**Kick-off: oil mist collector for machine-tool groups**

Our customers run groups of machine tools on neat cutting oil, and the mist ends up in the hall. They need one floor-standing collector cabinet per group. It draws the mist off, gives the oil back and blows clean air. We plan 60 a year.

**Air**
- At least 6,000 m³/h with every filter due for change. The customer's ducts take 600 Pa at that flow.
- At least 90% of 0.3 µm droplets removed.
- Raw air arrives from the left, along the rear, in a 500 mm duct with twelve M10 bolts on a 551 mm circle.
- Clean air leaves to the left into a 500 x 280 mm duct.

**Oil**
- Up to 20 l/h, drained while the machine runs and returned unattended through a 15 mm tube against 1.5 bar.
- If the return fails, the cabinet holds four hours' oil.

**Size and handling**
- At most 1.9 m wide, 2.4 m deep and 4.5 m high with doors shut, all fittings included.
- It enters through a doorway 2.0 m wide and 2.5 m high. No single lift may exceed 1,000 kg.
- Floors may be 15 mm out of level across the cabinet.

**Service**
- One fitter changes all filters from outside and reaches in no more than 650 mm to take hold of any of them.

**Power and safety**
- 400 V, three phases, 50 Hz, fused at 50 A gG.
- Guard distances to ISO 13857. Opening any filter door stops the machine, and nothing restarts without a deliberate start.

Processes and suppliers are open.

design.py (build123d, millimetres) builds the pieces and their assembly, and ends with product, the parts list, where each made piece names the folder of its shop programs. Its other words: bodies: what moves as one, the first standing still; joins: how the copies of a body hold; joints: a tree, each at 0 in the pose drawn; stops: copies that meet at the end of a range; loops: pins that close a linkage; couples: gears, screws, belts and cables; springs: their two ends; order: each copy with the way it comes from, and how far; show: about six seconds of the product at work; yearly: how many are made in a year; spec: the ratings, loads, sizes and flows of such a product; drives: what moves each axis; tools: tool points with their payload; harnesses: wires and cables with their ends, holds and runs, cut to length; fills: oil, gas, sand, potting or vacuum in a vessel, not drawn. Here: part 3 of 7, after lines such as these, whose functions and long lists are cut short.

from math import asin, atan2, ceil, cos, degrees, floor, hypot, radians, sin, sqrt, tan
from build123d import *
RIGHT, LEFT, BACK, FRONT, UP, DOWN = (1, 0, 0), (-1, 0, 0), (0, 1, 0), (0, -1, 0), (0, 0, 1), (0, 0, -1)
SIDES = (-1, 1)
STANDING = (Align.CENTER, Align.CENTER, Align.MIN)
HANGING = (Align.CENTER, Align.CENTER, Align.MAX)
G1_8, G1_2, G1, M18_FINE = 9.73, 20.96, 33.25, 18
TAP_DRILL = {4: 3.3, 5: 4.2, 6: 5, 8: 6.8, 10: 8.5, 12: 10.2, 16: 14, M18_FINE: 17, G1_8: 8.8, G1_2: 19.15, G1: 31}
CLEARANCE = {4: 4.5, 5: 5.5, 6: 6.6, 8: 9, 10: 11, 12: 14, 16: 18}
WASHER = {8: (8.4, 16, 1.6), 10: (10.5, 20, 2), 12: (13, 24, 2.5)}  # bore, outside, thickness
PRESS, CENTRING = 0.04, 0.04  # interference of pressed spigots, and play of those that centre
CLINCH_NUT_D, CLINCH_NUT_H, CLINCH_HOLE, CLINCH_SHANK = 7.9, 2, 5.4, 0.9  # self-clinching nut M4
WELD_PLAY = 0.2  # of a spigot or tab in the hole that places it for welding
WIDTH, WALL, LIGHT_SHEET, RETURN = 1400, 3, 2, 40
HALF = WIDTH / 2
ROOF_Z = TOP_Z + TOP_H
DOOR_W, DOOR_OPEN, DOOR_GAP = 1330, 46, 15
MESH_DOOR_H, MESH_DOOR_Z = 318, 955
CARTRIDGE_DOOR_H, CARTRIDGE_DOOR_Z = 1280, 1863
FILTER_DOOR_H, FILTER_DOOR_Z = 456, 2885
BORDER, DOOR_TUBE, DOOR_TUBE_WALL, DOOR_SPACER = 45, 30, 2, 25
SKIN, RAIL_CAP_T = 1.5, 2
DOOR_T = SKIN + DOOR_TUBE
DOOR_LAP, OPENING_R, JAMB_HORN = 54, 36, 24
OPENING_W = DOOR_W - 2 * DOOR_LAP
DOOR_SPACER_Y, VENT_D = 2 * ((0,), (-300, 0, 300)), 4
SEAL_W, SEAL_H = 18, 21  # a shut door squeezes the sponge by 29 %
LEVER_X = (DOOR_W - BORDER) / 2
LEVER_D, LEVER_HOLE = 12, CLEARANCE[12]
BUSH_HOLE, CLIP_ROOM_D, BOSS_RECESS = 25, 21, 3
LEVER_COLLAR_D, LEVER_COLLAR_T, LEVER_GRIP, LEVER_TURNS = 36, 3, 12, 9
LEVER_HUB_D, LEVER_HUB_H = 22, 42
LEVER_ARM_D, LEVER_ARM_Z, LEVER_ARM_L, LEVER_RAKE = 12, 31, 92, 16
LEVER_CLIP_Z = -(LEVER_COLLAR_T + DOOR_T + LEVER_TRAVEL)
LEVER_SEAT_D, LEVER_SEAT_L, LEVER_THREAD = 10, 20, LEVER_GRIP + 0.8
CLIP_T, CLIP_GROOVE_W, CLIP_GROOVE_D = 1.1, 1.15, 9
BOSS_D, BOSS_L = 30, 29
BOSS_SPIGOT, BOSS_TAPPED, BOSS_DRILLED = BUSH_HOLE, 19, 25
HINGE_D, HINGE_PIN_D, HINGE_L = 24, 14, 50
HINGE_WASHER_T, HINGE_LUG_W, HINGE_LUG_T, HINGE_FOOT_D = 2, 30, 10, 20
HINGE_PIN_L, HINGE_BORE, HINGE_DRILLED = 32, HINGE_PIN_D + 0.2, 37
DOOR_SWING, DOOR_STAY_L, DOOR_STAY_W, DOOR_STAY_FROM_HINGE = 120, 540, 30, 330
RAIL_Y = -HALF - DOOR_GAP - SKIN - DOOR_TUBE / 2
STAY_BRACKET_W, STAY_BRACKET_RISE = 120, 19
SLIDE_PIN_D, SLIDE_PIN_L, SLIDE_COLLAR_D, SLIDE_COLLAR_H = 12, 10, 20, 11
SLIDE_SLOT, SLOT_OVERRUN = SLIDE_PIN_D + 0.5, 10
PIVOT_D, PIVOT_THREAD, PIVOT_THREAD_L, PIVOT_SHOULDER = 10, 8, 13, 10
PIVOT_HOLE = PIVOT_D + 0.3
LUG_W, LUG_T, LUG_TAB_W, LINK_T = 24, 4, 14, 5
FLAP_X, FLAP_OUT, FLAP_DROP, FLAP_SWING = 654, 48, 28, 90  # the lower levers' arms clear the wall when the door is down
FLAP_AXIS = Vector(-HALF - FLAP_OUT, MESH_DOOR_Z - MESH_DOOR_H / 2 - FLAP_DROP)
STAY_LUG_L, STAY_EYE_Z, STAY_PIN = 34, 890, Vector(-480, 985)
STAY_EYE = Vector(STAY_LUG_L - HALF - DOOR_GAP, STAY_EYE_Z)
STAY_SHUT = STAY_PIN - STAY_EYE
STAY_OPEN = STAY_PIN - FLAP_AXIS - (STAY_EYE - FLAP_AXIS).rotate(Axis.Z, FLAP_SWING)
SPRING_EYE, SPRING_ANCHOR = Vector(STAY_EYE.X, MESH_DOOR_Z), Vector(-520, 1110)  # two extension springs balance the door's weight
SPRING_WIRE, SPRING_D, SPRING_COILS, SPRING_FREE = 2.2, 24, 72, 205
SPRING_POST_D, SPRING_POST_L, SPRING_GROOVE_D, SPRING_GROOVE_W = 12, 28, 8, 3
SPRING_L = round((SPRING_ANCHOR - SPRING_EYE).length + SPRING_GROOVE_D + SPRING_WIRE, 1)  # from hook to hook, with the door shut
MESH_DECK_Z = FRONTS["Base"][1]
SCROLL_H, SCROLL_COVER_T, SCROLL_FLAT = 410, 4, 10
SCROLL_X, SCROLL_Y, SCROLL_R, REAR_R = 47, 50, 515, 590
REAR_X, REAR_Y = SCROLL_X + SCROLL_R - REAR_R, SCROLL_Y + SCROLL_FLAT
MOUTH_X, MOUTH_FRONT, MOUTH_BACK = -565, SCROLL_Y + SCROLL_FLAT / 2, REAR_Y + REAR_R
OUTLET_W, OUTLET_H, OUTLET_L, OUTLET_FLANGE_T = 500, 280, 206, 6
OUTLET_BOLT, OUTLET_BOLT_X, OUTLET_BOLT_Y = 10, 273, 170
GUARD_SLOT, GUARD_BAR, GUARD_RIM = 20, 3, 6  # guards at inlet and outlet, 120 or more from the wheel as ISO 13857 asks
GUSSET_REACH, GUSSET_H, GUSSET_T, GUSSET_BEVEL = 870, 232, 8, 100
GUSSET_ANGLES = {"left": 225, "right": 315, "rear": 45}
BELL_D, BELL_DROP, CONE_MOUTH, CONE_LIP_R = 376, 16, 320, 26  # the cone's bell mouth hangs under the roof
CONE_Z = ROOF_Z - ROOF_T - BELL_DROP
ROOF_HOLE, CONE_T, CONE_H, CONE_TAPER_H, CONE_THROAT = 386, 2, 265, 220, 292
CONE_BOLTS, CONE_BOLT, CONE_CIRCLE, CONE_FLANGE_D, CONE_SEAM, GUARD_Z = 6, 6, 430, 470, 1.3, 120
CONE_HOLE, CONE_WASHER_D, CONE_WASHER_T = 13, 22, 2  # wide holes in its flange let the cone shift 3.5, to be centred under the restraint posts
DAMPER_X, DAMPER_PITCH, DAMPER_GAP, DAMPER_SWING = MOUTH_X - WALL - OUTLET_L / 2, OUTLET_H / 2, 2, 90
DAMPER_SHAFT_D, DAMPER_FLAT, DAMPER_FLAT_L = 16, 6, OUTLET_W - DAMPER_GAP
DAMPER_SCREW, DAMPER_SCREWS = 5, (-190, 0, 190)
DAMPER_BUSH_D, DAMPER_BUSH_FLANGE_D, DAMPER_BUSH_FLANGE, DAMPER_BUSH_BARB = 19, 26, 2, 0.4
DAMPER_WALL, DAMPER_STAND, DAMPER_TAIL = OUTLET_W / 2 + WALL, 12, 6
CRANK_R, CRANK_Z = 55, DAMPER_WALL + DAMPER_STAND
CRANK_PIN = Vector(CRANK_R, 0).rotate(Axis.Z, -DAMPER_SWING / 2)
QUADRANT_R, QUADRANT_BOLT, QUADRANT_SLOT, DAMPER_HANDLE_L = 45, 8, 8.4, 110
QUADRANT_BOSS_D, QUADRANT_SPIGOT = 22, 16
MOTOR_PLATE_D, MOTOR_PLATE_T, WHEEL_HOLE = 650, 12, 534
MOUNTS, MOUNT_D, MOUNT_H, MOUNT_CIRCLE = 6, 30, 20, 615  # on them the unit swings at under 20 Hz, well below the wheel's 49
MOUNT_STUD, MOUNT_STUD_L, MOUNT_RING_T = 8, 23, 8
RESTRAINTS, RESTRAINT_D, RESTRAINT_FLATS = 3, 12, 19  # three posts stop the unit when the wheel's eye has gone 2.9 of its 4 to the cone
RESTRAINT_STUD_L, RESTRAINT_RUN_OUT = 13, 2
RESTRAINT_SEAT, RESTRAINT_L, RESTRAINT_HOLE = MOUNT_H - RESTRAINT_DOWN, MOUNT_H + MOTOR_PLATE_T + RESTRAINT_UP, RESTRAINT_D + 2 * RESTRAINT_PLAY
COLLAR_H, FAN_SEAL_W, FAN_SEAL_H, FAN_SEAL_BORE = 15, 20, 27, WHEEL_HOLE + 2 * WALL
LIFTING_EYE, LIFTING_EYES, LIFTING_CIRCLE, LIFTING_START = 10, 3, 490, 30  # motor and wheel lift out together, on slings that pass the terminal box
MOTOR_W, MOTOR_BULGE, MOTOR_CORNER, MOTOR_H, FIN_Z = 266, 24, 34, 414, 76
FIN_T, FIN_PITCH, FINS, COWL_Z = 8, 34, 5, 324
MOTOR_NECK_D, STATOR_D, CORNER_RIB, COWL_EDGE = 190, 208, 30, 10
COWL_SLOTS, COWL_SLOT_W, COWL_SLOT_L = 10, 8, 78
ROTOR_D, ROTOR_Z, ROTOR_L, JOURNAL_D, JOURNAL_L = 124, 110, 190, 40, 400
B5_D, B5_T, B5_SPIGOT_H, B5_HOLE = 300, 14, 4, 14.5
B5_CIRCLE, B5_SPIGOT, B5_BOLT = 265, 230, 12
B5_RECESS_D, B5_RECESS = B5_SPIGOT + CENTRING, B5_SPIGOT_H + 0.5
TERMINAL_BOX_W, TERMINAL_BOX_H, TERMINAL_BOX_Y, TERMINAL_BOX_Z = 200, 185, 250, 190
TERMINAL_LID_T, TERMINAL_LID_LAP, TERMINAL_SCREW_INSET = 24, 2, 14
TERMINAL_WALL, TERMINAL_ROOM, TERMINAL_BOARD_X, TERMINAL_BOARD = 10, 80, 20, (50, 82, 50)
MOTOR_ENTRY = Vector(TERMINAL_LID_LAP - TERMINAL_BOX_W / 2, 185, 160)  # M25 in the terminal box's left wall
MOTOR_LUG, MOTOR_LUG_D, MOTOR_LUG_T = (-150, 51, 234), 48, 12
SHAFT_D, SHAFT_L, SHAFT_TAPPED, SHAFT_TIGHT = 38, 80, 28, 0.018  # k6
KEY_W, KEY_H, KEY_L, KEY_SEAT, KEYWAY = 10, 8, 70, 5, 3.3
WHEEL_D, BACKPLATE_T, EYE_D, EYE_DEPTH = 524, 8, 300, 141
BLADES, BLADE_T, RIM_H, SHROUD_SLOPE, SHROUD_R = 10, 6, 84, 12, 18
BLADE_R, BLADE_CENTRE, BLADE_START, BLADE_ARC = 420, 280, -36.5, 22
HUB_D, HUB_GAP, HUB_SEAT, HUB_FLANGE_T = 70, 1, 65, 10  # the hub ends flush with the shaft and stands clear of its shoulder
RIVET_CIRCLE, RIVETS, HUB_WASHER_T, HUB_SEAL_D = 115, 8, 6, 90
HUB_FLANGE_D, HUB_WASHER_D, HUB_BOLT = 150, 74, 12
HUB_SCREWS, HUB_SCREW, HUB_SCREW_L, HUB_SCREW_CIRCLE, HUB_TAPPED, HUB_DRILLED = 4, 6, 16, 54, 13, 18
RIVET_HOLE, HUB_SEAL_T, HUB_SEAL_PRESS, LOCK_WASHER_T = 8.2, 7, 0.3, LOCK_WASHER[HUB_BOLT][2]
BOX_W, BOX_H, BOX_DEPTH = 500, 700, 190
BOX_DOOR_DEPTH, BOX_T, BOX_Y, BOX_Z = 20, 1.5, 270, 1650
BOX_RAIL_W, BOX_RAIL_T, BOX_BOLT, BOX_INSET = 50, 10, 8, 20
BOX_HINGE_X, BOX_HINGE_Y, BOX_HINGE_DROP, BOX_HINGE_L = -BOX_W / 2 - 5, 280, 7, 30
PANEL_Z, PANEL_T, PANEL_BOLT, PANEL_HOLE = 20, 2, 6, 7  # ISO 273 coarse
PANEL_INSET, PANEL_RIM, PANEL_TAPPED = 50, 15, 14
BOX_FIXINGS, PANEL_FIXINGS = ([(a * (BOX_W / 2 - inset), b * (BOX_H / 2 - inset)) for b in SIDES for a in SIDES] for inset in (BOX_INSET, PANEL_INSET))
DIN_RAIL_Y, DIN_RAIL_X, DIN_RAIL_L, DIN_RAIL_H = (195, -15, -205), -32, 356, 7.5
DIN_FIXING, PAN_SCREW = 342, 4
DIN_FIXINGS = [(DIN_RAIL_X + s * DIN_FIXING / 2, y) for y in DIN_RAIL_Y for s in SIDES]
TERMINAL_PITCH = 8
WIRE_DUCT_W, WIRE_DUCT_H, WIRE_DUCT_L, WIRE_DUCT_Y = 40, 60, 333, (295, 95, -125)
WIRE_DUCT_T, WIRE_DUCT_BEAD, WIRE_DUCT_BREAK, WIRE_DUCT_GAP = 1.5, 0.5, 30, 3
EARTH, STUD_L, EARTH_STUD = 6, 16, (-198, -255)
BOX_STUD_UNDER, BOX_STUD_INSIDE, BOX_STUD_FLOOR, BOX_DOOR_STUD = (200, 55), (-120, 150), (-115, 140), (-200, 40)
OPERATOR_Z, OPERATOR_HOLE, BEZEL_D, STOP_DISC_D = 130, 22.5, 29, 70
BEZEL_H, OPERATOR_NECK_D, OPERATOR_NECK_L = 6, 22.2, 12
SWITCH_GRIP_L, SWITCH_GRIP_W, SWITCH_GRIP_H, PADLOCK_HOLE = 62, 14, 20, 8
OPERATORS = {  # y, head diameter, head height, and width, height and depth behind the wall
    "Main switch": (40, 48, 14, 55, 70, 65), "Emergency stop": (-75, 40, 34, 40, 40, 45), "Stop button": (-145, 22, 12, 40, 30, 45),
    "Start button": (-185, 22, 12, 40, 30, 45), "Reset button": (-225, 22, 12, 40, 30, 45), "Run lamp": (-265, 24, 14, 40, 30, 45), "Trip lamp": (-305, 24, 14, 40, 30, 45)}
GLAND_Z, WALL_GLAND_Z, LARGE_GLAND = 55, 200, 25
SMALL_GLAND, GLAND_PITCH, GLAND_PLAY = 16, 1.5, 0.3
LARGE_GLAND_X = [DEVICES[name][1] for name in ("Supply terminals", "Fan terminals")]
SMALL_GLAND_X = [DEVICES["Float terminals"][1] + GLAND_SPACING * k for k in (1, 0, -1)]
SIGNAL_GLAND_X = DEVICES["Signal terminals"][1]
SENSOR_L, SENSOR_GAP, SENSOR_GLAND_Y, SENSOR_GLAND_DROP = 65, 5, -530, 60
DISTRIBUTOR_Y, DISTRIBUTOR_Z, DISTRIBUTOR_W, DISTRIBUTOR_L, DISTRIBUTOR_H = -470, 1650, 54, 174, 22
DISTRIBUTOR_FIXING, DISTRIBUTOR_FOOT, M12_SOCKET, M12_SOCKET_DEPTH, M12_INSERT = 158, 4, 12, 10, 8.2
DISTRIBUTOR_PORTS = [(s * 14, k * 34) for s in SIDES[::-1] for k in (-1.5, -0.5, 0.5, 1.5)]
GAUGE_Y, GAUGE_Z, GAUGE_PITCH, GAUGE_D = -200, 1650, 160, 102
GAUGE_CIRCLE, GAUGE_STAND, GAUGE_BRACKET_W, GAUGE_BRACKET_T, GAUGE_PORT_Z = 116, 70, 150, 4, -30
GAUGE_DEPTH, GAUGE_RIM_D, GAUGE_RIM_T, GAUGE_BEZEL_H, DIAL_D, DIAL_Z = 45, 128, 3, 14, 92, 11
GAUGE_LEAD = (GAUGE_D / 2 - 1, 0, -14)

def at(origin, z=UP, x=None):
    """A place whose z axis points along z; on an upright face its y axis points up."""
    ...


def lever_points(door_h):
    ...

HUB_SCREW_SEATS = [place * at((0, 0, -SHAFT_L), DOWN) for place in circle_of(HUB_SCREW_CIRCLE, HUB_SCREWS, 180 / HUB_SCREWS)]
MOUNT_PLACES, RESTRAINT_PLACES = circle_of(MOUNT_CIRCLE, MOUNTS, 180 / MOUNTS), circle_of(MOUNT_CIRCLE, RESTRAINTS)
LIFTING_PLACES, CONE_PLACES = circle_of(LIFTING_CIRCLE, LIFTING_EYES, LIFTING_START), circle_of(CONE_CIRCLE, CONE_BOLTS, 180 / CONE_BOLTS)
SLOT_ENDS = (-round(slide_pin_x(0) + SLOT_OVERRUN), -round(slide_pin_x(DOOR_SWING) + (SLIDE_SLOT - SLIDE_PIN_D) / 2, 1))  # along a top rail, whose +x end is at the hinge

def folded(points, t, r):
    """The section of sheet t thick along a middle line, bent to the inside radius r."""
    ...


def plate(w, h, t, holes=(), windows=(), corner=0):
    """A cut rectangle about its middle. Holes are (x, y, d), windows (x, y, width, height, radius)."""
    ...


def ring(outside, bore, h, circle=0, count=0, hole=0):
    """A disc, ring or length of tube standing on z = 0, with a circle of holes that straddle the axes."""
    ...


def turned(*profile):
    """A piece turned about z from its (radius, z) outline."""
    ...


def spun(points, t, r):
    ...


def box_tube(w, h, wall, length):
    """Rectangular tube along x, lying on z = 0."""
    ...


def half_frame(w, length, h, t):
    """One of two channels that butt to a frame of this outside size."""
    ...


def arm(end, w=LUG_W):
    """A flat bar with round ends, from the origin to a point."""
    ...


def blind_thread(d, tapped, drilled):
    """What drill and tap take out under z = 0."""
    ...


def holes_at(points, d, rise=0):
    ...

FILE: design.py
def make_outlet_grille():
    pitch, rows = GUARD_SLOT + GUARD_BAR, 2
    with BuildPart() as part:
        with BuildSketch():
            Rectangle(MOUTH_BACK - MOUTH_FRONT, SCROLL_H)
            with GridLocations(pitch, OUTLET_H / rows, OUTLET_W // pitch, rows):
                Rectangle(GUARD_SLOT, OUTLET_H / rows - GUARD_RIM, mode=Mode.SUBTRACT)
        extrude(amount=WALL)
    return part.part


def make_lower_outlet():
    """Half of the outlet duct, with the bearings of one damper shaft."""
    with BuildPart() as part:
        add(half_frame(OUTLET_W + 2 * WALL, OUTLET_H + 2 * WALL, OUTLET_L, WALL))
        with Locations(at((0, -DAMPER_PITCH / 2, OUTLET_L / 2), RIGHT)):
            Hole(DAMPER_BUSH_D / 2)
    return part.part


def make_upper_outlet():
    with BuildPart() as part:
        add(make_lower_outlet())
        with Locations(at((DAMPER_WALL, -DAMPER_PITCH / 2, OUTLET_L / 2 - QUADRANT_R), RIGHT)):
            Hole((QUADRANT_SPIGOT + WELD_PLAY) / 2, WALL)
    return part.part


def make_outlet_flange():
    bolts = [(k * OUTLET_BOLT_X / 3, s * OUTLET_BOLT_Y) for k in (-3, -1, 1, 3) for s in SIDES] + [(s * OUTLET_BOLT_X, 0) for s in SIDES]
    holes = holes_at(bolts, CLEARANCE[OUTLET_BOLT])
    return plate(MOUTH_BACK - MOUTH_FRONT, SCROLL_H, OUTLET_FLANGE_T, holes, [(0, 0, OUTLET_W, OUTLET_H, WALL)], corner=3)


def gusset(angle, x, y, radius):
    """Stands on the roof's diagonal at angle, from the scroll's arc about x, y outward; its origin is its outer foot."""
    along, across = x * cos(radians(angle)) + y * sin(radians(angle)), abs(x * sin(radians(angle)) - y * cos(radians(angle)))
    length = GUSSET_REACH - ceil(10 * (along + sqrt(radius**2 - max(across - GUSSET_T / 2, 0) ** 2))) / 10
    with BuildPart() as part:
        with BuildSketch() as outline:
            Rectangle(length, GUSSET_H, align=(Align.MAX, Align.MIN))
            chamfer(outline.vertices().sort_by_distance((0, GUSSET_H))[0], GUSSET_BEVEL)
        extrude(amount=GUSSET_T / 2, both=True)
    return part.part


def make_left_gusset():
    return gusset(GUSSET_ANGLES["left"], SCROLL_X, SCROLL_Y, SCROLL_R)


def make_right_gusset():
    return gusset(GUSSET_ANGLES["right"], SCROLL_X, SCROLL_Y, SCROLL_R)


def make_rear_gusset():
    return gusset(GUSSET_ANGLES["rear"], REAR_X, REAR_Y, REAR_R)


# Outlet damper

def make_damper_shaft():
    """z = 0 is the middle of the duct; the blade is screwed to a milled flat."""
    with BuildPart() as part:
        with Locations((0, 0, CRANK_Z + LUG_T)):
            Cylinder(DAMPER_SHAFT_D / 2, CRANK_Z + LUG_T + DAMPER_WALL + DAMPER_TAIL, align=HANGING)
        with Locations((0, DAMPER_FLAT)):
            Box(DAMPER_SHAFT_D, DAMPER_SHAFT_D, DAMPER_FLAT_L, align=(Align.CENTER, Align.MIN, Align.CENTER), mode=Mode.SUBTRACT)
        with Locations(*(at((0, DAMPER_FLAT, z), BACK) for z in DAMPER_SCREWS)):
            Hole(DAMPER_SCREW / 2)
    return part.part


def make_damper_blade():
    holes = [(0, y, CLEARANCE[DAMPER_SCREW]) for y in DAMPER_SCREWS]
    return plate(DAMPER_PITCH - 2 * DAMPER_GAP, OUTLET_W - 2 * DAMPER_GAP, LIGHT_SHEET, holes, corner=WALL)


def make_damper_bush():
    """Clips into the duct's wall from outside, which is z = 0."""
    bore, r, flange, nose = DAMPER_SHAFT_D / 2 + 0.1, DAMPER_BUSH_D / 2 - 0.05, DAMPER_BUSH_FLANGE_D / 2, 0.2 - WALL - DAMPER_GAP
    return turned((bore, nose), (r - DAMPER_BUSH_BARB, nose), (r + DAMPER_BUSH_BARB, -WALL - 0.5), (r + DAMPER_BUSH_BARB, -WALL), (r, -WALL), (r, 0),
                  (flange, 0), (flange, DAMPER_BUSH_FLANGE), (bore, DAMPER_BUSH_FLANGE))


def crank(*outlines):
    with BuildPart() as part:
        with BuildSketch():
            add([arm(CRANK_PIN), *outlines])
            Circle((DAMPER_SHAFT_D + WELD_PLAY) / 2, mode=Mode.SUBTRACT)
            with Locations(CRANK_PIN):
                Circle((PIVOT_THREAD + 0.2) / 2, mode=Mode.SUBTRACT)
        extrude(amount=LUG_T)
    return part.part


def make_damper_crank():
    return crank()


def make_damper_lever():
    """A crank with a handle and a slotted quadrant; the bolt in the slot clamps it, and stops it open and shut."""
    play = degrees((QUADRANT_SLOT - QUADRANT_BOLT) / 2 / QUADRANT_R)
    with BuildLine() as track:
        CenterArc((0, 0), QUADRANT_R, 180 - DAMPER_SWING + play, DAMPER_SWING - 2 * play)
    with BuildSketch() as quadrant:
        Circle(QUADRANT_R)
        Rectangle(QUADRANT_R, QUADRANT_R, align=(Align.MAX, Align.MIN), mode=Mode.INTERSECT)
        SlotArc(track.edge(), LUG_W)
        SlotArc(track.edge(), QUADRANT_SLOT, mode=Mode.SUBTRACT)
    return crank(quadrant.sketch, arm(Vector(DAMPER_HANDLE_L, 0).rotate(Axis.Z, DAMPER_SWING / 2)))


def make_damper_link():
    with BuildPart() as part:
        with BuildSketch():
            SlotCenterToCenter(DAMPER_PITCH, LUG_W, rotation=90)
            with GridLocations(0, DAMPER_PITCH, 1, 2):
                Circle(PIVOT_HOLE / 2, mode=Mode.SUBTRACT)
        extrude(amount=LINK_T / 2, both=True)
    return part.part


def make_quadrant_boss():
    """Tapped M8; z = 0 lies on the duct's wall."""
    tap, spigot, r = QUADRANT_BOLT / 2, QUADRANT_SPIGOT / 2, QUADRANT_BOSS_D / 2
    return turned((tap, -WALL), (spigot, -WALL), (spigot, 0), (r, 0), (r, DAMPER_STAND), (tap, DAMPER_STAND))


# Fan inlet

def make_inlet_cone():
    throat = (CONE_THROAT - CONE_T) / 2
    return spun([(BELL_D / 2, CONE_T / 2), ((CONE_MOUTH - CONE_T) / 2, CONE_T / 2), (throat, CONE_TAPER_H), (throat, CONE_H)], CONE_T, CONE_LIP_R)


def cone_radius(z):
    """Of the taper's outside, z over the bell's rim."""
    return CONE_MOUTH / 2 - (CONE_MOUTH - CONE_THROAT) / 2 * (z - CONE_T / 2) / (CONE_TAPER_H - CONE_T / 2)


def make_cone_flange():
    """Dropped over the cone and seal welded where the bell begins; it lies on the roof, inside the scroll"""
    return ring(CONE_FLANGE_D, round(2 * cone_radius(ROOF_Z - CONE_Z) + CONE_SEAM, 1), WALL, CONE_CIRCLE, CONE_BOLTS, CONE_HOLE)


def make_inlet_guard():
    """Its upper edge lies against the inside of the cone"""
    radius = floor(10 * (cone_radius(GUARD_Z + WALL) - CONE_T)) / 10
    pitch = GUARD_SLOT + GUARD_BAR
    with BuildPart() as part:
        Cylinder(radius, WALL, align=STANDING)
        with BuildSketch():
            with GridLocations(pitch, radius, int(2 * radius / pitch), 2):
                Rectangle(GUARD_SLOT, radius - GUARD_RIM)
            Circle(radius - GUARD_BAR, mode=Mode.INTERSECT)
        extrude(amount=WALL, mode=Mode.SUBTRACT)
    return part.part


# Fan

def make_backplate():
    return ring(WHEEL_D, HUB_D, BACKPLATE_T, RIVET_CIRCLE, RIVETS, RIVET_HOLE)


def wheel_depth(radius):
    """From the backplate down to the shroud."""
    return RIM_H + (WHEEL_D / 2 - radius) * tan(radians(SHROUD_SLOPE))


def blade_edge():
    """Where a blade meets the shroud at the rim, half way and at the inlet; about the centre of its arc, with the backplate at z = 0."""
    spots = [Vector(BLADE_R + BLADE_T / 2, 0).rotate(Axis.Z, BLADE_START + share * BLADE_ARC) for share in (0, 0.5, 1)]
    return [spot - (0, 0, wheel_depth(hypot(spot.X - BLADE_CENTRE, spot.Y))) for spot in spots]


def make_fan_blade():
    """Curved backward, 25 degrees at the inlet and 41 at the rim, and narrower toward the rim."""
    chord = Plane.YZ.rotated((0, 0, BLADE_START + BLADE_ARC / 2))
    edge = Edge.make_three_point_arc(*(tuple(chord.to_local_coords(spot))[:2] for spot in blade_edge()))
    with BuildPart() as part:
        with BuildSketch(Plane.XZ.rotated((0, 0, BLADE_START))):
            with Locations((BLADE_R, -EYE_DEPTH / 2)):
                Rectangle(BLADE_T, EYE_DEPTH)
        revolve(axis=Axis.Z, revolution_arc=BLADE_ARC)
        with BuildSketch(chord):
            with Locations(edge.arc_center):
                Circle(edge.radius)
        extrude(amount=BLADE_R + BLADE_T, mode=Mode.INTERSECT)
    return part.part


def make_shroud():
    """A flat cone that curves round into the eye; the backplate is at z = 0."""
    eye, under = (EYE_D + WALL) / 2, WALL / 2 / cos(radians(SHROUD_SLOPE))
    return spun([*((r, -wheel_depth(r) - under) for r in (WHEEL_D / 2, eye)), (eye, -EYE_DEPTH)], WALL, SHROUD_R)


def make_fan_hub():
    """Keyed hub 38, with a spigot that centres the backplate; z = 0 is the shaft's shoulder."""
    bore, r, spigot, flange = SHAFT_D / 2, HUB_D / 2, (HUB_D - CENTRING) / 2, HUB_FLANGE_T - HUB_SEAT
    with BuildPart() as part:
        add(turned((bore + 0.5, -HUB_GAP), (r - 1, -HUB_GAP), (r, -HUB_GAP - 3), (r, flange), (HUB_FLANGE_D / 2, flange), (HUB_FLANGE_D / 2, -HUB_SEAT),
                   (spigot, -HUB_SEAT), (spigot, 1 - SHAFT_L), (spigot - 1, -SHAFT_L), (bore, -SHAFT_L), (bore, -HUB_GAP - 0.5)))
        Box(bore + KEYWAY, KEY_W, SHAFT_L, align=(Align.MIN, Align.CENTER, Align.MAX), mode=Mode.SUBTRACT)
        with PolarLocations(RIVET_CIRCLE / 2, RIVETS, 180 / RIVETS):
            Hole(RIVET_HOLE / 2)
        with Locations(*HUB_SCREW_SEATS):
            add(blind_thread(HUB_SCREW, HUB_TAPPED, HUB_DRILLED), mode=Mode.SUBTRACT)
    return part.part


def make_hub_washer():
    """Screwed to the hub; the hub bolt clamps it on the shaft's end face."""
    return ring(HUB_WASHER_D, WASHER[HUB_BOLT][0], HUB_WASHER_T, HUB_SCREW_CIRCLE, HUB_SCREWS, CLEARANCE[HUB_SCREW])


def make_motor_plate():
    """IEC 132 B5 bell: recess 230, four M12 on 265."""
    with BuildPart() as part:
        Cylinder(MOTOR_PLATE_D / 2, MOTOR_PLATE_T, align=HANGING)
        CounterBoreHole(HUB_SEAL_D / 2, B5_RECESS_D / 2, B5_RECESS)
        with PolarLocations(B5_CIRCLE / 2, 4, 45):
            Hole(B5_BOLT / 2)
        with Locations(*LIFTING_PLACES):
            Hole(LIFTING_EYE / 2)
        with Locations(*MOUNT_PLACES):
            Hole(CLEARANCE[MOUNT_STUD] / 2)
        with Locations(*RESTRAINT_PLACES):
            Hole(RESTRAINT_HOLE / 2)
    return part.part


def make_restraint_post():
    """Screwed into the mount ring; its neck passes through the motor plate, which floats between its hexagon and a washer."""
    with BuildPart() as part:
        with BuildSketch():
            RegularPolygon(RESTRAINT_FLATS / 2, 6, major_radius=False)
        extrude(amount=RESTRAINT_SEAT)
        Cylinder(RESTRAINT_D / 2, RESTRAINT_L, align=STANDING)
        with Locations(at((0, 0, 0)), at((0, 0, RESTRAINT_L), DOWN)):
            add(shank(MOUNT_STUD, RESTRAINT_STUD_L))
    return part.part


def make_rubber_mount():
    with BuildPart() as part:
        Cylinder(MOUNT_D / 2, MOUNT_H, align=STANDING)
        with Locations(at((0, 0, 0)), at((0, 0, MOUNT_H), DOWN)):
            add(shank(MOUNT_STUD, MOUNT_STUD_L))
    return part.part


def make_fan_seal():
    """Closes the gap under the motor plate; at its free height."""
    with BuildPart() as part:
        add(ring(FAN_SEAL_BORE + 2 * FAN_SEAL_W, FAN_SEAL_BORE, FAN_SEAL_H))
        fillet(part.edges().group_by(Axis.Z)[-1], 3)
    return part.part


def motor_outline(width):
    """A square with bulging sides and round corners."""
    corner = width / 2 - MOTOR_BULGE
    with BuildSketch() as outline:
        with BuildLine():
            for angle in range(0, 360, 90):
                SagittaArc(*(Vector(corner, -s * corner).rotate(Axis.Z, angle) for s in SIDES), MOTOR_BULGE)
        make_face()
        fillet(outline.vertices(), MOTOR_CORNER)
    return outline.sketch


def rotor_outline(play=0, gap=0):
    """From the shaft's shoulder up to the axis; with play at the journals and an air gap, the room that it turns in."""
    journal, r, low, high = JOURNAL_D / 2 + play, ROTOR_D / 2 + gap, ROTOR_Z - gap, ROTOR_Z + ROTOR_L + gap
    return [(journal, 0), (journal, low), (r, low), (r, high), (journal, high), (journal, JOURNAL_L), (0, JOURNAL_L)]


def make_motor_case():
    """z = 0 is the flange's seat."""
    box_w, box_h = TERMINAL_BOX_W - 2 * TERMINAL_LID_LAP, TERMINAL_BOX_H - 2 * TERMINAL_LID_LAP
    with BuildPart() as part:
        add(ring(B5_D, 0, B5_T, B5_CIRCLE, 4, B5_HOLE))
        Cylinder(B5_SPIGOT / 2, B5_SPIGOT_H, align=HANGING)
        Cylinder(MOTOR_NECK_D / 2, FIN_Z, align=STANDING)
        with BuildSketch(Plane.XY.offset(FIN_Z)):
            Circle(STATOR_D / 2)
            with GridLocations(FIN_PITCH, 0, FINS, 1):
                Rectangle(FIN_T, MOTOR_W)
            with GridLocations(0, FIN_PITCH, 1, FINS):
                Rectangle(MOTOR_W, FIN_T)
            for angle in (45, 135):
                Rectangle(2 * MOTOR_W, CORNER_RIB, rotation=angle)
            add(motor_outline(MOTOR_W - 4), mode=Mode.INTERSECT)
        extrude(amount=COWL_Z - FIN_Z)
        with BuildSketch(Plane.XY.offset(COWL_Z)):  # fan cowl
            add(motor_outline(MOTOR_W))
        extrude(amount=MOTOR_H - COWL_Z)
        fillet(part.edges().group_by(Axis.Z)[-1], COWL_EDGE)
        with Locations((0, 0, MOTOR_H)), GridLocations(COWL_SLOT_L + COWL_SLOT_W, 2 * COWL_SLOT_W, 2, COWL_SLOTS):  # air slots
            Box(COWL_SLOT_L, COWL_SLOT_W, 2 * WALL, mode=Mode.SUBTRACT)
        with Locations(at((0, TERMINAL_BOX_Y, TERMINAL_BOX_Z), FRONT)):  # terminal box, its lid and the lid's screws
            add(plate(box_w, box_h, TERMINAL_BOX_Y - MOTOR_NECK_D / 2, corner=14))
            add(plate(TERMINAL_BOX_W, TERMINAL_BOX_H, TERMINAL_LID_T, corner=16))
            with GridLocations(TERMINAL_BOX_W - 2 * TERMINAL_SCREW_INSET, TERMINAL_BOX_H - 2 * TERMINAL_SCREW_INSET, 2, 2):
                Cylinder(5, 3, align=HANGING)
        with Locations(at((0, TERMINAL_BOX_Y - TERMINAL_LID_T, TERMINAL_BOX_Z), FRONT)):  # the room under the lid and the terminal board
            add(plate(box_w - 2 * TERMINAL_WALL, box_h - 2 * TERMINAL_WALL, TERMINAL_ROOM, corner=TERMINAL_LID_T), mode=Mode.SUBTRACT)
            with Locations((TERMINAL_BOARD_X, MOTOR_ENTRY.Z - TERMINAL_BOX_Z, TERMINAL_ROOM)):
                Box(*TERMINAL_BOARD, align=(Align.MIN, Align.CENTER, Align.MAX))
        with Locations(at(MOTOR_ENTRY, LEFT)):
            Hole(LARGE_GLAND / 2, TERMINAL_WALL)
        with BuildSketch(Plane(at(MOTOR_LUG, FRONT))):  # lifting lug
            Circle(MOTOR_LUG_D / 2)
            Rectangle(MOTOR_LUG_D + MOTOR_LUG_T, MOTOR_LUG_D, align=(Align.MIN, Align.CENTER))
            Circle(MOTOR_LUG_D / 4, mode=Mode.SUBTRACT)
        extrude(amount=MOTOR_LUG_T / 2, both=True)
        with Locations((0, 0, WALL)):  # the flange is hollow inside its spigot
            Cylinder(MOTOR_NECK_D / 2, B5_T, align=HANGING, mode=Mode.SUBTRACT)
        add(turned((0, 0), *rotor_outline(play=0.1, gap=1)), mode=Mode.SUBTRACT)
    return part.part


def make_motor_shaft():
    """Keyed shaft 38 x 80 with the rotor."""
    r = (SHAFT_D + SHAFT_TIGHT) / 2
    with BuildPart() as part:
        add(turned((HUB_BOLT / 2, -SHAFT_L), (r - 1, -SHAFT_L), (r, 1 - SHAFT_L), (r, 0), *rotor_outline(),
                   (0, SHAFT_TAPPED - SHAFT_L), (HUB_BOLT / 2, SHAFT_TAPPED - SHAFT_L)))
        with Locations(at((SHAFT_D / 2 - KEY_SEAT, 0, -SHAFT_L / 2), RIGHT, UP)):
            add(make_shaft_key(), mode=Mode.SUBTRACT)
    return part.part


def make_shaft_key():
    with BuildPart() as part:
        with BuildSketch():
            SlotOverall(KEY_L, KEY_W)
        extrude(amount=KEY_H)
    return part.part


def make_hub_seal():
    return ring(HUB_SEAL_D + HUB_SEAL_PRESS, HUB_D, HUB_SEAL_T)


def make_hub_rivet():
    grip = HUB_FLANGE_T + BACKPLATE_T
    with BuildPart() as part:
        with BuildSketch(Plane.XZ):
            with BuildLine():
                RadiusArc((0, 4.8), (7, 0), 7.5)
                Polyline((7, 0), (4, 0), (4, -grip), (7, -grip))
                RadiusArc((7, -grip), (0, -grip - 4.8), 7.5)
                Line((0, -grip - 4.8), (0, 4.8))
            make_face()
        revolve(axis=Axis.Z)
    return part.part

# Doors

def make_door_rail():
    """Its +y side faces the middle of the door."""
    with BuildPart() as part:
        add(box_tube(BORDER, DOOR_TUBE, DOOR_TUBE_WALL, DOOR_W - 2 * RAIL_CAP_T))
        with Locations(*((s * LEVER_X, 0, DOOR_TUBE) for s in SIDES)):
            Hole(BUSH_HOLE / 2)
        with Locations(*(at((k * LEVER_X, BORDER / 2, DOOR_TUBE / 2), BACK) for k in (-1, 0, 1))):  # vents for rail and stiles
            Hole(VENT_D / 2, DOOR_TUBE_WALL)
    return part.part


def make_door_top_rail():
    """The end of its slot stops the stay's pin"""
    far, near = SLOT_ENDS
    with BuildPart() as part:
        add(make_door_rail())
        with BuildSketch(Plane.XZ.offset(BORDER / 2)):
            SlotCenterPoint(((far + near) / 2, DOOR_TUBE / 2), (near, DOOR_TUBE / 2), SLIDE_SLOT)
        extrude(amount=-DOOR_TUBE_WALL, mode=Mode.SUBTRACT)
    return part.part


def make_stay_bracket():
    """An eye about the origin, with a wide foot on the lintel toward +x"""
    reach = -HALF - RAIL_Y
    with BuildPart() as part:
        with BuildSketch() as outline:
            Polygon((-LUG_W / 2, -LUG_W / 2), (reach, -STAY_BRACKET_W / 2), (reach, STAY_BRACKET_W / 2), (-LUG_W / 2, LUG_W / 2), align=None)
            fillet(outline.vertices().group_by(Axis.X)[0], LUG_W / 2)
            Circle((PIVOT_THREAD + 0.2) / 2, mode=Mode.SUBTRACT)
        extrude(amount=LUG_T / 2, both=True)
    return part.part


def make_door_stay():
    """About its eye"""
    with BuildPart() as part:
        with BuildSketch():
            add(arm(Vector(DOOR_STAY_L, 0), DOOR_STAY_W))
            Circle(PIVOT_HOLE / 2, mode=Mode.SUBTRACT)
            with Locations((DOOR_STAY_L, 0)):
                Circle((SLIDE_PIN_D + WELD_PLAY) / 2, mode=Mode.SUBTRACT)
        extrude(amount=LINK_T / 2, both=True)
    return part.part


def make_slide_pin():
    """Welded in the door stay, whose underside is z = 0; its collar rides on the rail"""
    r, collar, tip = SLIDE_PIN_D / 2, SLIDE_COLLAR_D / 2, -SLIDE_COLLAR_H - SLIDE_PIN_L
    return turned((0, tip), (r - 1, tip), (r, tip + 1), (r, -SLIDE_COLLAR_H), (collar, -SLIDE_COLLAR_H), (collar, 0), (r, 0), (r, LINK_T), (0, LINK_T))


def make_lever_bush():
    """Carries a lever screw's pull through the rail onto the boss, and so sets the seal's squeeze; z = 0 is the door's sealing face"""
    bore, room, r = LEVER_HOLE / 2, CLIP_ROOM_D / 2, (BUSH_HOLE - WELD_PLAY) / 2
    return turned((room, -DOOR_GAP), (r, -DOOR_GAP), (r, DOOR_T), (bore, DOOR_T), (bore, 0), (room, 0))


def make_rail_cap():
    return plate(BORDER, DOOR_TUBE, RAIL_CAP_T, corner=3)


def make_door_spacer():
    """Between the skins"""
    return box_tube(DOOR_SPACER, DOOR_SPACER, DOOR_TUBE_WALL, DOOR_W - 2 * BORDER)


def stile(door_h):
    return box_tube(BORDER, DOOR_TUBE, DOOR_TUBE_WALL, door_h - 2 * BORDER)


def inner_skin(door_h):
    return plate(DOOR_W - 6, door_h - 6, SKIN, holes_at(lever_points(door_h), BUSH_HOLE), corner=2)


def outer_skin(door_h):
    return plate(DOOR_W - 2 * BORDER, door_h - 2 * BORDER, SKIN)


def door_seal(door_h):
    """A sponge profile round the opening, at its free height."""
    w, h = OPENING_W, door_h - 2 * DOOR_LAP
    with BuildPart() as part:
        add(plate(w + 2 * SEAL_W, h + 2 * SEAL_W, SEAL_H, windows=[(0, 0, w, h, OPENING_R)], corner=OPENING_R + SEAL_W))
        fillet(part.edges().group_by(Axis.Z)[-1], 8)
    return part.part


def make_mesh_door_stile():
    return stile(MESH_DOOR_H)


def make_mesh_door_liner():
    return inner_skin(MESH_DOOR_H)


def make_mesh_door_skin():
    return outer_skin(MESH_DOOR_H)


def make_cartridge_door_stile():
    return stile(CARTRIDGE_DOOR_H)


def make_cartridge_door_liner():
    return inner_skin(CARTRIDGE_DOOR_H)


def make_cartridge_door_skin():
    return outer_skin(CARTRIDGE_DOOR_H)


def make_filter_door_stile():
    return stile(FILTER_DOOR_H)


def make_filter_door_liner():
    return inner_skin(FILTER_DOOR_H)


def make_filter_door_skin():
    return outer_skin(FILTER_DOOR_H)


LEVER_TIP = -(LEVER_COLLAR_T + DOOR_T + DOOR_GAP + BOSS_RECESS + LEVER_GRIP)


def make_lever_screw():
    """M12, with a groove for the clip that keeps it in the door, and a spigot that is pressed into the lever; z = 0 is the top of the lever's collar."""
    stem, spigot, groove, top = LEVER_D / 2, (LEVER_SEAT_D + PRESS) / 2, LEVER_CLIP_Z - CLIP_GROOVE_W, LEVER_SEAT_L - LEVER_COLLAR_T
    return turned((0, LEVER_TIP), (stem - 1.2, LEVER_TIP), (stem, LEVER_TIP + 1.2), (stem, groove), (CLIP_GROOVE_D / 2, groove), (CLIP_GROOVE_D / 2, LEVER_CLIP_Z),
                  (stem, LEVER_CLIP_Z), (stem, -LEVER_COLLAR_T), (spigot, -LEVER_COLLAR_T), (spigot, top - 1.5), (spigot - 0.5, top), (0, top))


def make_lever_arm():
    """A tension lever with a thrust collar and a plain blind bore."""
    r, collar, bore = LEVER_HUB_D / 2, LEVER_COLLAR_D / 2, LEVER_SEAT_D / 2
    with BuildPart() as part:
        with Locations(Pos(0, 0, LEVER_ARM_Z) * Rot(0, 90 - LEVER_RAKE, 0)):
            Cylinder(LEVER_ARM_D / 2, LEVER_ARM_L, align=STANDING)
        chamfer(part.edges().sort_by(Axis.X)[-1], 2)
        add(turned((0, LEVER_SEAT_L), (bore, LEVER_SEAT_L), (bore, -LEVER_COLLAR_T), (collar, -LEVER_COLLAR_T), (collar, 0), (r, 0),
                   (r, LEVER_HUB_H - 2), (r - 2, LEVER_HUB_H), (0, LEVER_HUB_H)), rotation=(0, 0, 180))
    return part.part


def make_lever_boss():
    """A blind M12 nut, flush with the front wall, with a recess for the screw's clip."""
    spigot, r, room, tap, core = BOSS_SPIGOT / 2, BOSS_D / 2, CLIP_ROOM_D / 2, LEVER_D / 2, TAP_DRILL[LEVER_D] / 2
    return turned((room, 0), (spigot, 0), (spigot, -WALL), (r, -WALL), (r, -BOSS_L), (0, -BOSS_L), (0, -BOSS_DRILLED), (core, 3 - BOSS_DRILLED),
                  (core, -BOSS_TAPPED), (tap, -BOSS_TAPPED), (tap, -BOSS_RECESS - 0.5), (tap + 0.5, -BOSS_RECESS), (room, -BOSS_RECESS))


def make_hinge_lug():
    return plate(HINGE_LUG_W, HINGE_L, HINGE_LUG_T)


def make_hinge_pin():
    """With its thrust ring, which stands on z = 0."""
    r, pin = HINGE_FOOT_D / 2, HINGE_PIN_D / 2
    return turned((0, -HINGE_L), (r - 2, -HINGE_L), (r, 2 - HINGE_L), (r, HINGE_WASHER_T), (pin, HINGE_WASHER_T), (pin, HINGE_PIN_L - 2), (pin - 1, HINGE_PIN_L), (0, HINGE_PIN_L))


def make_hinge_socket():
    r, bore = HINGE_D / 2, HINGE_BORE / 2
    return turned((bore + 0.5, 0), (r, 0), (r, HINGE_L - 2), (r - 2, HINGE_L), (0, HINGE_L), (0, HINGE_DRILLED), (bore, HINGE_DRILLED - 0.6 * bore), (bore, 0.5))


def make_pivot_washer():
    return ring(HINGE_FOOT_D, PIVOT_HOLE, HINGE_WASHER_T)


def make_flap_ear():
    """Slants outward from under the mesh door's lower rail, so that the shut door's weight leans it on its seal."""
    with BuildPart() as part:
        with BuildSketch():
            add(arm(2 * Vector(FLAP_DROP, FLAP_AXIS.X - RAIL_Y)))
            split(bisect_by=Plane.YZ.offset(FLAP_DROP), keep=Keep.BOTTOM)
            Circle(PIVOT_HOLE / 2, mode=Mode.SUBTRACT)
        extrude(amount=LINK_T / 2, both=True)
    return part.part


def make_flap_lug():
    """Its tab passes through the front wall and is seal welded inside."""
    with BuildPart() as part:
        with BuildSketch():
            Circle(LUG_W / 2)
            Rectangle(FLAP_OUT, LUG_W, align=(Align.MIN, Align.CENTER))
            Rectangle(FLAP_OUT + WALL, LUG_TAB_W, align=(Align.MIN, Align.CENTER))
            Circle((PIVOT_THREAD + 0.2) / 2, mode=Mode.SUBTRACT)
        extrude(amount=LUG_T / 2, both=True)
    return part.part


def stay_plate(reach, spring):
    """An eye about the origin, with its foot at x = reach and a spring post's seat at the point given."""
    head = spring.X - LUG_W / 2
    with BuildPart() as part:
        with BuildSketch() as outline:
            with Locations((head, spring.Y / 2)):
                Rectangle(reach - head, abs(spring.Y) + LUG_W, align=(Align.MIN, Align.CENTER))
            fillet(outline.vertices().group_by(Axis.X)[0], LUG_W / 2)
            with Locations((0, 0), spring):
                Circle((PIVOT_THREAD + 0.2) / 2, mode=Mode.SUBTRACT)
        extrude(amount=LUG_T / 2, both=True)
    return part.part


def make_stay_lug():
    """On the mesh door's liner, over its spacer"""
    return stay_plate(STAY_LUG_L, STAY_EYE - SPRING_EYE)


def make_stay_post():
    """Stands on the mesh deck against the outer pad guide"""
    return stay_plate(STAY_PIN.Y - MESH_DECK_Z, (SPRING_ANCHOR - STAY_PIN).rotate(Axis.Z, 90))


def make_spring_post():
    """The spring's hook lies in its groove; z = 0 is the face of the plate that it is welded in"""
    spigot, r, root = PIVOT_THREAD / 2, SPRING_POST_D / 2, SPRING_GROOVE_D / 2
    low, high = ((SPRING_POST_L + s * SPRING_GROOVE_W) / 2 for s in SIDES)
    return turned((0, -LUG_T), (spigot, -LUG_T), (spigot, 0), (r, 0), (r, low), (root, low), (root, high), (r, high), (r, SPRING_POST_L), (0, SPRING_POST_L))


def make_flap_spring():
    r = SPRING_D / 2
    with BuildPart() as part:
        with BuildSketch(Plane.XY.offset(SPRING_D)):
            Circle(r)
            Circle(r - SPRING_WIRE, mode=Mode.SUBTRACT)
        extrude(amount=SPRING_L - 2 * SPRING_D)
        with BuildSketch(Plane.XZ):
            with Locations((0, r), (0, SPRING_L - r)):
                Circle(r)
                Circle(r - SPRING_WIRE / 2, mode=Mode.SUBTRACT)
            with Locations((0, SPRING_D), (0, SPRING_L - SPRING_D)):
                Rectangle(SPRING_D - SPRING_WIRE, SPRING_WIRE)
        extrude(amount=SPRING_WIRE / 2, both=True)
    return part.part


def make_flap_stay():
    """About its eye; the far end of the slot stops the door"""
    near, far = round(STAY_SHUT.length) - SLOT_OVERRUN, round(STAY_OPEN.length - (PIVOT_HOLE - PIVOT_D) / 2, 1)
    with BuildPart() as part:
        with BuildSketch():
            SlotCenterPoint((far / 2, 0), (far, 0), LUG_W)
            SlotCenterPoint(((near + far) / 2, 0), (far, 0), PIVOT_HOLE, mode=Mode.SUBTRACT)
            Circle(PIVOT_HOLE / 2, mode=Mode.SUBTRACT)
        extrude(amount=LINK_T / 2, both=True)
    return part.part


# Controls

def make_box_rail():
    return plate(BOX_W + 2 * BOX_INSET, BOX_RAIL_W, BOX_RAIL_T, [(s * (BOX_W / 2 - BOX_INSET), 0, BOX_BOLT) for s in SIDES])


BOX_STUDS = [at((BOX_STUD_UNDER[0], -BOX_H / 2, BOX_STUD_UNDER[1]), FRONT), at((BOX_T - BOX_W / 2, *BOX_STUD_INSIDE), RIGHT),
             at((BOX_STUD_FLOOR[0], BOX_T - BOX_H / 2, BOX_STUD_FLOOR[1]), BACK)]
DOOR_STUD = at((*BOX_DOOR_STUD, BOX_DOOR_DEPTH - BOX_T), DOWN)


def make_control_box():
    """z = 0 is its back; the operators sit in its +x wall, which faces the front."""
    with BuildPart() as part:
        Box(BOX_W, BOX_H, BOX_DEPTH, align=STANDING)
        with Locations((0, 0, BOX_T)):
            Box(BOX_W - 2 * BOX_T, BOX_H - 2 * BOX_T, BOX_DEPTH, align=STANDING, mode=Mode.SUBTRACT)
        with Locations(*BOX_FIXINGS):
            Hole(CLEARANCE[BOX_BOLT] / 2)
        with Locations(*PANEL_FIXINGS):
            Cylinder(7, PANEL_Z, align=STANDING)
            with Locations((0, 0, PANEL_Z)):
                Hole(PANEL_BOLT / 2, PANEL_TAPPED)
        with Locations(*(at((BOX_W / 2, y, OPERATOR_Z), RIGHT) for y, *_ in OPERATORS.values())):
            Hole(OPERATOR_HOLE / 2, BOX_T)
        for places, gland in ((LARGE_GLAND_X, LARGE_GLAND), ([*SMALL_GLAND_X, SIGNAL_GLAND_X], SMALL_GLAND)):
            with Locations(*(at((x, -BOX_H / 2, GLAND_Z), FRONT) for x in places)):
                Hole((gland + GLAND_PLAY) / 2, BOX_T)
        with Locations(*(at((BOX_HINGE_X, s * BOX_HINGE_Y, BOX_DEPTH - BOX_HINGE_DROP), BACK) for s in SIDES)):  # hinge knuckles and pins
            Cylinder(6, BOX_HINGE_L, align=HANGING)
            Cylinder(2.5, BOX_HINGE_L - 5, align=STANDING)
        with Locations(*BOX_STUDS):
            add(stud(EARTH))
    return part.part


def make_control_box_door():
    with BuildPart() as part:
        Box(BOX_W, BOX_H, BOX_DOOR_DEPTH, align=STANDING)
        Box(BOX_W - 2 * BOX_T, BOX_H - 2 * BOX_T, BOX_DOOR_DEPTH - BOX_T, align=STANDING, mode=Mode.SUBTRACT)
        with Locations((BOX_W / 2 - 35, 0, BOX_DOOR_DEPTH)):  # quarter-turn lock
            Cylinder(14, 5, align=STANDING)
        with Locations(*((BOX_HINGE_X + 0.5, s * BOX_HINGE_Y + BOX_HINGE_L / 2, 0) for s in SIDES)):  # hinge leaves
            Box(9, BOX_HINGE_L, 12, align=STANDING)
            Box(5, BOX_HINGE_L, BOX_HINGE_DROP, align=HANGING)
        with Locations(*(at((BOX_HINGE_X, s * BOX_HINGE_Y, -BOX_HINGE_DROP), BACK) for s in SIDES)):
            Cylinder(4.5, BOX_HINGE_L, align=STANDING)
            Cylinder(2.6, BOX_HINGE_L, align=STANDING, mode=Mode.SUBTRACT)
        with Locations(DOOR_STUD):
            add(stud(EARTH))
    return part.part


def make_mounting_plate():
    holes = [*holes_at(PANEL_FIXINGS, PANEL_HOLE), *holes_at(DIN_FIXINGS, CLINCH_HOLE), (*EARTH_STUD, EARTH)]
    margin = 2 * (PANEL_INSET - PANEL_RIM)
    return plate(BOX_W - margin, BOX_H - margin, PANEL_T, holes, corner=5)


def make_din_rail():
    """Top-hat rail 35 x 7.5."""
    low, high = 0.5, DIN_RAIL_H - 0.5
    with BuildPart() as part:
        extrude(Plane.YZ * folded([(-17.5, high), (-13, high), (-13, low), (13, low), (13, high), (17.5, high)], 1, 0.8), DIN_RAIL_L / 2, both=True)
        with GridLocations(DIN_FIXING, 0, 2, 1):
            Hole(CLEARANCE[PAN_SCREW] / 2)
    return part.part


def wire_duct(length, breaks, width):
    """Its fingers are broken out where wires leave it; the lid snaps over a bead along each wall."""
    with BuildPart() as part:
        Box(length, WIRE_DUCT_W, WIRE_DUCT_H, align=STANDING)
        with Locations((0, 0, WIRE_DUCT_H)):
            Box(length, WIRE_DUCT_W + 2 * WIRE_DUCT_BEAD, WIRE_DUCT_T, align=HANGING)
        with Locations((0, 0, 2)):
            Box(length, WIRE_DUCT_W - 2 * WIRE_DUCT_T, WIRE_DUCT_H, align=STANDING, mode=Mode.SUBTRACT)
        with Locations(*((x, 0, 12) for x in breaks)):
            Box(width, 2 * WIRE_DUCT_W, WIRE_DUCT_H, align=STANDING, mode=Mode.SUBTRACT)
    return part.part


def wire_duct_lid(length):
    """z = 0 lies on the duct's walls."""
    wall, t = WIRE_DUCT_W / 2, WIRE_DUCT_T
    bead = wall + WIRE_DUCT_BEAD
    with BuildPart() as part:
        with BuildSketch(Plane.YZ):
            half = Polygon((0, 0), (bead, 0), (bead, -t), (wall, -t), (bead, -3 * t), (bead + 1, -3 * t), (bead + 1, t), (0, t), align=None)
            mirror(half, Plane.YZ)
        extrude(amount=length / 2, both=True)
    return part.part


def terminal_pitch(w, poles):
    return min(TERMINAL_PITCH, w / poles)


def rail_device(w, h, depth, poles):
    """Switchgear that snaps on a top-hat rail; z = 0 lies on the rail."""
    with BuildPart() as part:
        with BuildSketch(Plane.YZ):
            Rectangle(h, 0.7 * depth, align=(Align.CENTER, Align.MIN))
            Rectangle(min(45, h / 2), depth, align=(Align.CENTER, Align.MIN))
            hook = Polygon((17.5, 0), (17.5, -1), (16.9, -1), (17.5, -3), (19, -3), (19, 0), align=None)
            mirror(hook, Plane.YZ)
        extrude(amount=w / 2, both=True)
        with Locations((0, 0, 0.7 * depth)), GridLocations(terminal_pitch(w, poles), h - 14, poles, 2):  # wells of the terminal screws
            Hole(0.35 * terminal_pitch(w, poles), 5)
    return part.part


def operator(head_d, head_h):
    """A 22 device; z = 0 is the outside of the wall."""
    with BuildPart() as part:
        Cylinder(BEZEL_D / 2, BEZEL_H, align=STANDING)
        Cylinder(10, head_h, align=STANDING)
        with Locations((0, 0, head_h)):
            Cylinder(head_d / 2, head_h / 2, align=HANGING)
        fillet(part.edges().sort_by(Axis.Z)[-1], 2)
        Cylinder(OPERATOR_NECK_D / 2, OPERATOR_NECK_L, align=HANGING)
    return part.part


def make_main_switch():
    """A rotary handle with an eye for a padlock."""
    head_d, head_h = OPERATORS["Main switch"][1:3]
    with BuildPart() as part:
        add(operator(head_d, head_h))
        with BuildSketch(Plane.XY.offset(head_h / 2)):
            SlotOverall(SWITCH_GRIP_L, SWITCH_GRIP_W)
        extrude(amount=head_h / 2 + SWITCH_GRIP_H)
        chamfer(part.edges().group_by(Axis.Z)[-1], 2)
        with Locations(at((SWITCH_GRIP_L / 4, 0, head_h + SWITCH_GRIP_H / 2), BACK)):
            Hole(PADLOCK_HOLE / 2)
    return part.part


def contact_block(w, h, depth):
    """The part of an operator behind the wall; it clamps on the head's neck."""
    with BuildPart() as part:
        Box(w, h, depth, align=HANGING)
        Hole(OPERATOR_NECK_D / 2, OPERATOR_NECK_L)
    return part.part


def make_gauge_bracket():
    y, top = GAUGE_PITCH + 10, GAUGE_STAND - GAUGE_BRACKET_T / 2
    with BuildPart() as part:
        extrude(Plane.YZ * folded([(-y, 0), (-y, top), (y, top), (y, 0)], GAUGE_BRACKET_T, GAUGE_BRACKET_T), GAUGE_BRACKET_W / 2, both=True)
        with GridLocations(0, GAUGE_PITCH, 1, 2):
            Hole(GAUGE_D / 2 + 0.5)
            with PolarLocations(GAUGE_CIRCLE / 2, 3, 90):
                Hole(PAN_SCREW / 2)
    return part.part


def make_pressure_gauge():
    with BuildPart() as part:
        Cylinder(GAUGE_D / 2, GAUGE_DEPTH, align=HANGING)
        Cylinder(GAUGE_RIM_D / 2, GAUGE_RIM_T, align=STANDING)
        Cylinder(GAUGE_D / 2, GAUGE_BEZEL_H, align=STANDING)
        with PolarLocations(GAUGE_CIRCLE / 2, 3, 90):
            Hole(CLEARANCE[PAN_SCREW] / 2)
        with Locations((0, 0, DIAL_Z)):
            Cylinder(DIAL_D / 2, GAUGE_BEZEL_H, align=STANDING, mode=Mode.SUBTRACT)
            with PolarLocations(38, 11, 30, 132):  # scale
                Box(8, 1, 0.6, mode=Mode.SUBTRACT)
            Box(34, 1.5, 1, rotation=(0, 0, 150), align=(Align.MIN, Align.CENTER, Align.MIN))
        with Locations(*(at((s * GAUGE_D / 2, 0, GAUGE_PORT_Z), (s, 0, 0)) for s in SIDES)):  # push-in 6; the higher pressure goes to +x
            Hole(3, 16)
        with Locations(at(GAUGE_LEAD, RIGHT)):  # the limit contact's lead leaves a spot face
            Cylinder(6, 2, align=STANDING, mode=Mode.SUBTRACT)
    return part.part


def make_door_sensor():
    """Sensor M18; z = 0 is the outside of the lintel."""
    with BuildPart() as part:
        with Locations((0, 0, DOOR_GAP - SENSOR_GAP)):
            Cylinder(M18_FINE / 2, SENSOR_L, align=HANGING)
        chamfer(part.edges().filter_by(GeomType.CIRCLE), 0.8)
    return part.part


def make_distributor_pad():
    return plate(BOX_RAIL_W, DISTRIBUTOR_L, BOX_RAIL_T, [(0, s * DISTRIBUTOR_FIXING / 2, PAN_SCREW) for s in SIDES])


def make_socket_cap():
    with BuildPart() as part:
        add(fitting(M12_SOCKET, 8, 13, 6, 15.5, 2, 0))
        Cylinder(M12_INSERT / 2 + 0.2, M12_SOCKET_DEPTH, align=HANGING, mode=Mode.SUBTRACT)
    return part.part


def make_distributor():
    """Eight M12 sockets on one cable, which leaves toward -y."""
    with BuildPart() as part:
        add(plate(DISTRIBUTOR_W, DISTRIBUTOR_L, DISTRIBUTOR_H, corner=6))
        chamfer(part.edges().group_by(Axis.Z)[-1], 1.5)
        with Locations((0, 0, DISTRIBUTOR_H)):
            with Locations(*DISTRIBUTOR_PORTS):
                Hole(M12_SOCKET / 2, M12_SOCKET_DEPTH)
                Cylinder(M12_INSERT / 2, M12_SOCKET_DEPTH, align=HANGING)
                with PolarLocations(2.5, 4, 45):  # A-coded contacts, IEC 61076-2-101
                    Hole(0.6, M12_SOCKET_DEPTH)
            with GridLocations(0, DISTRIBUTOR_FIXING, 1, 2):
                CounterBoreHole(CLEARANCE[PAN_SCREW] / 2, PAN_SCREW + 0.5, DISTRIBUTOR_H - DISTRIBUTOR_FOOT)
    return part.part
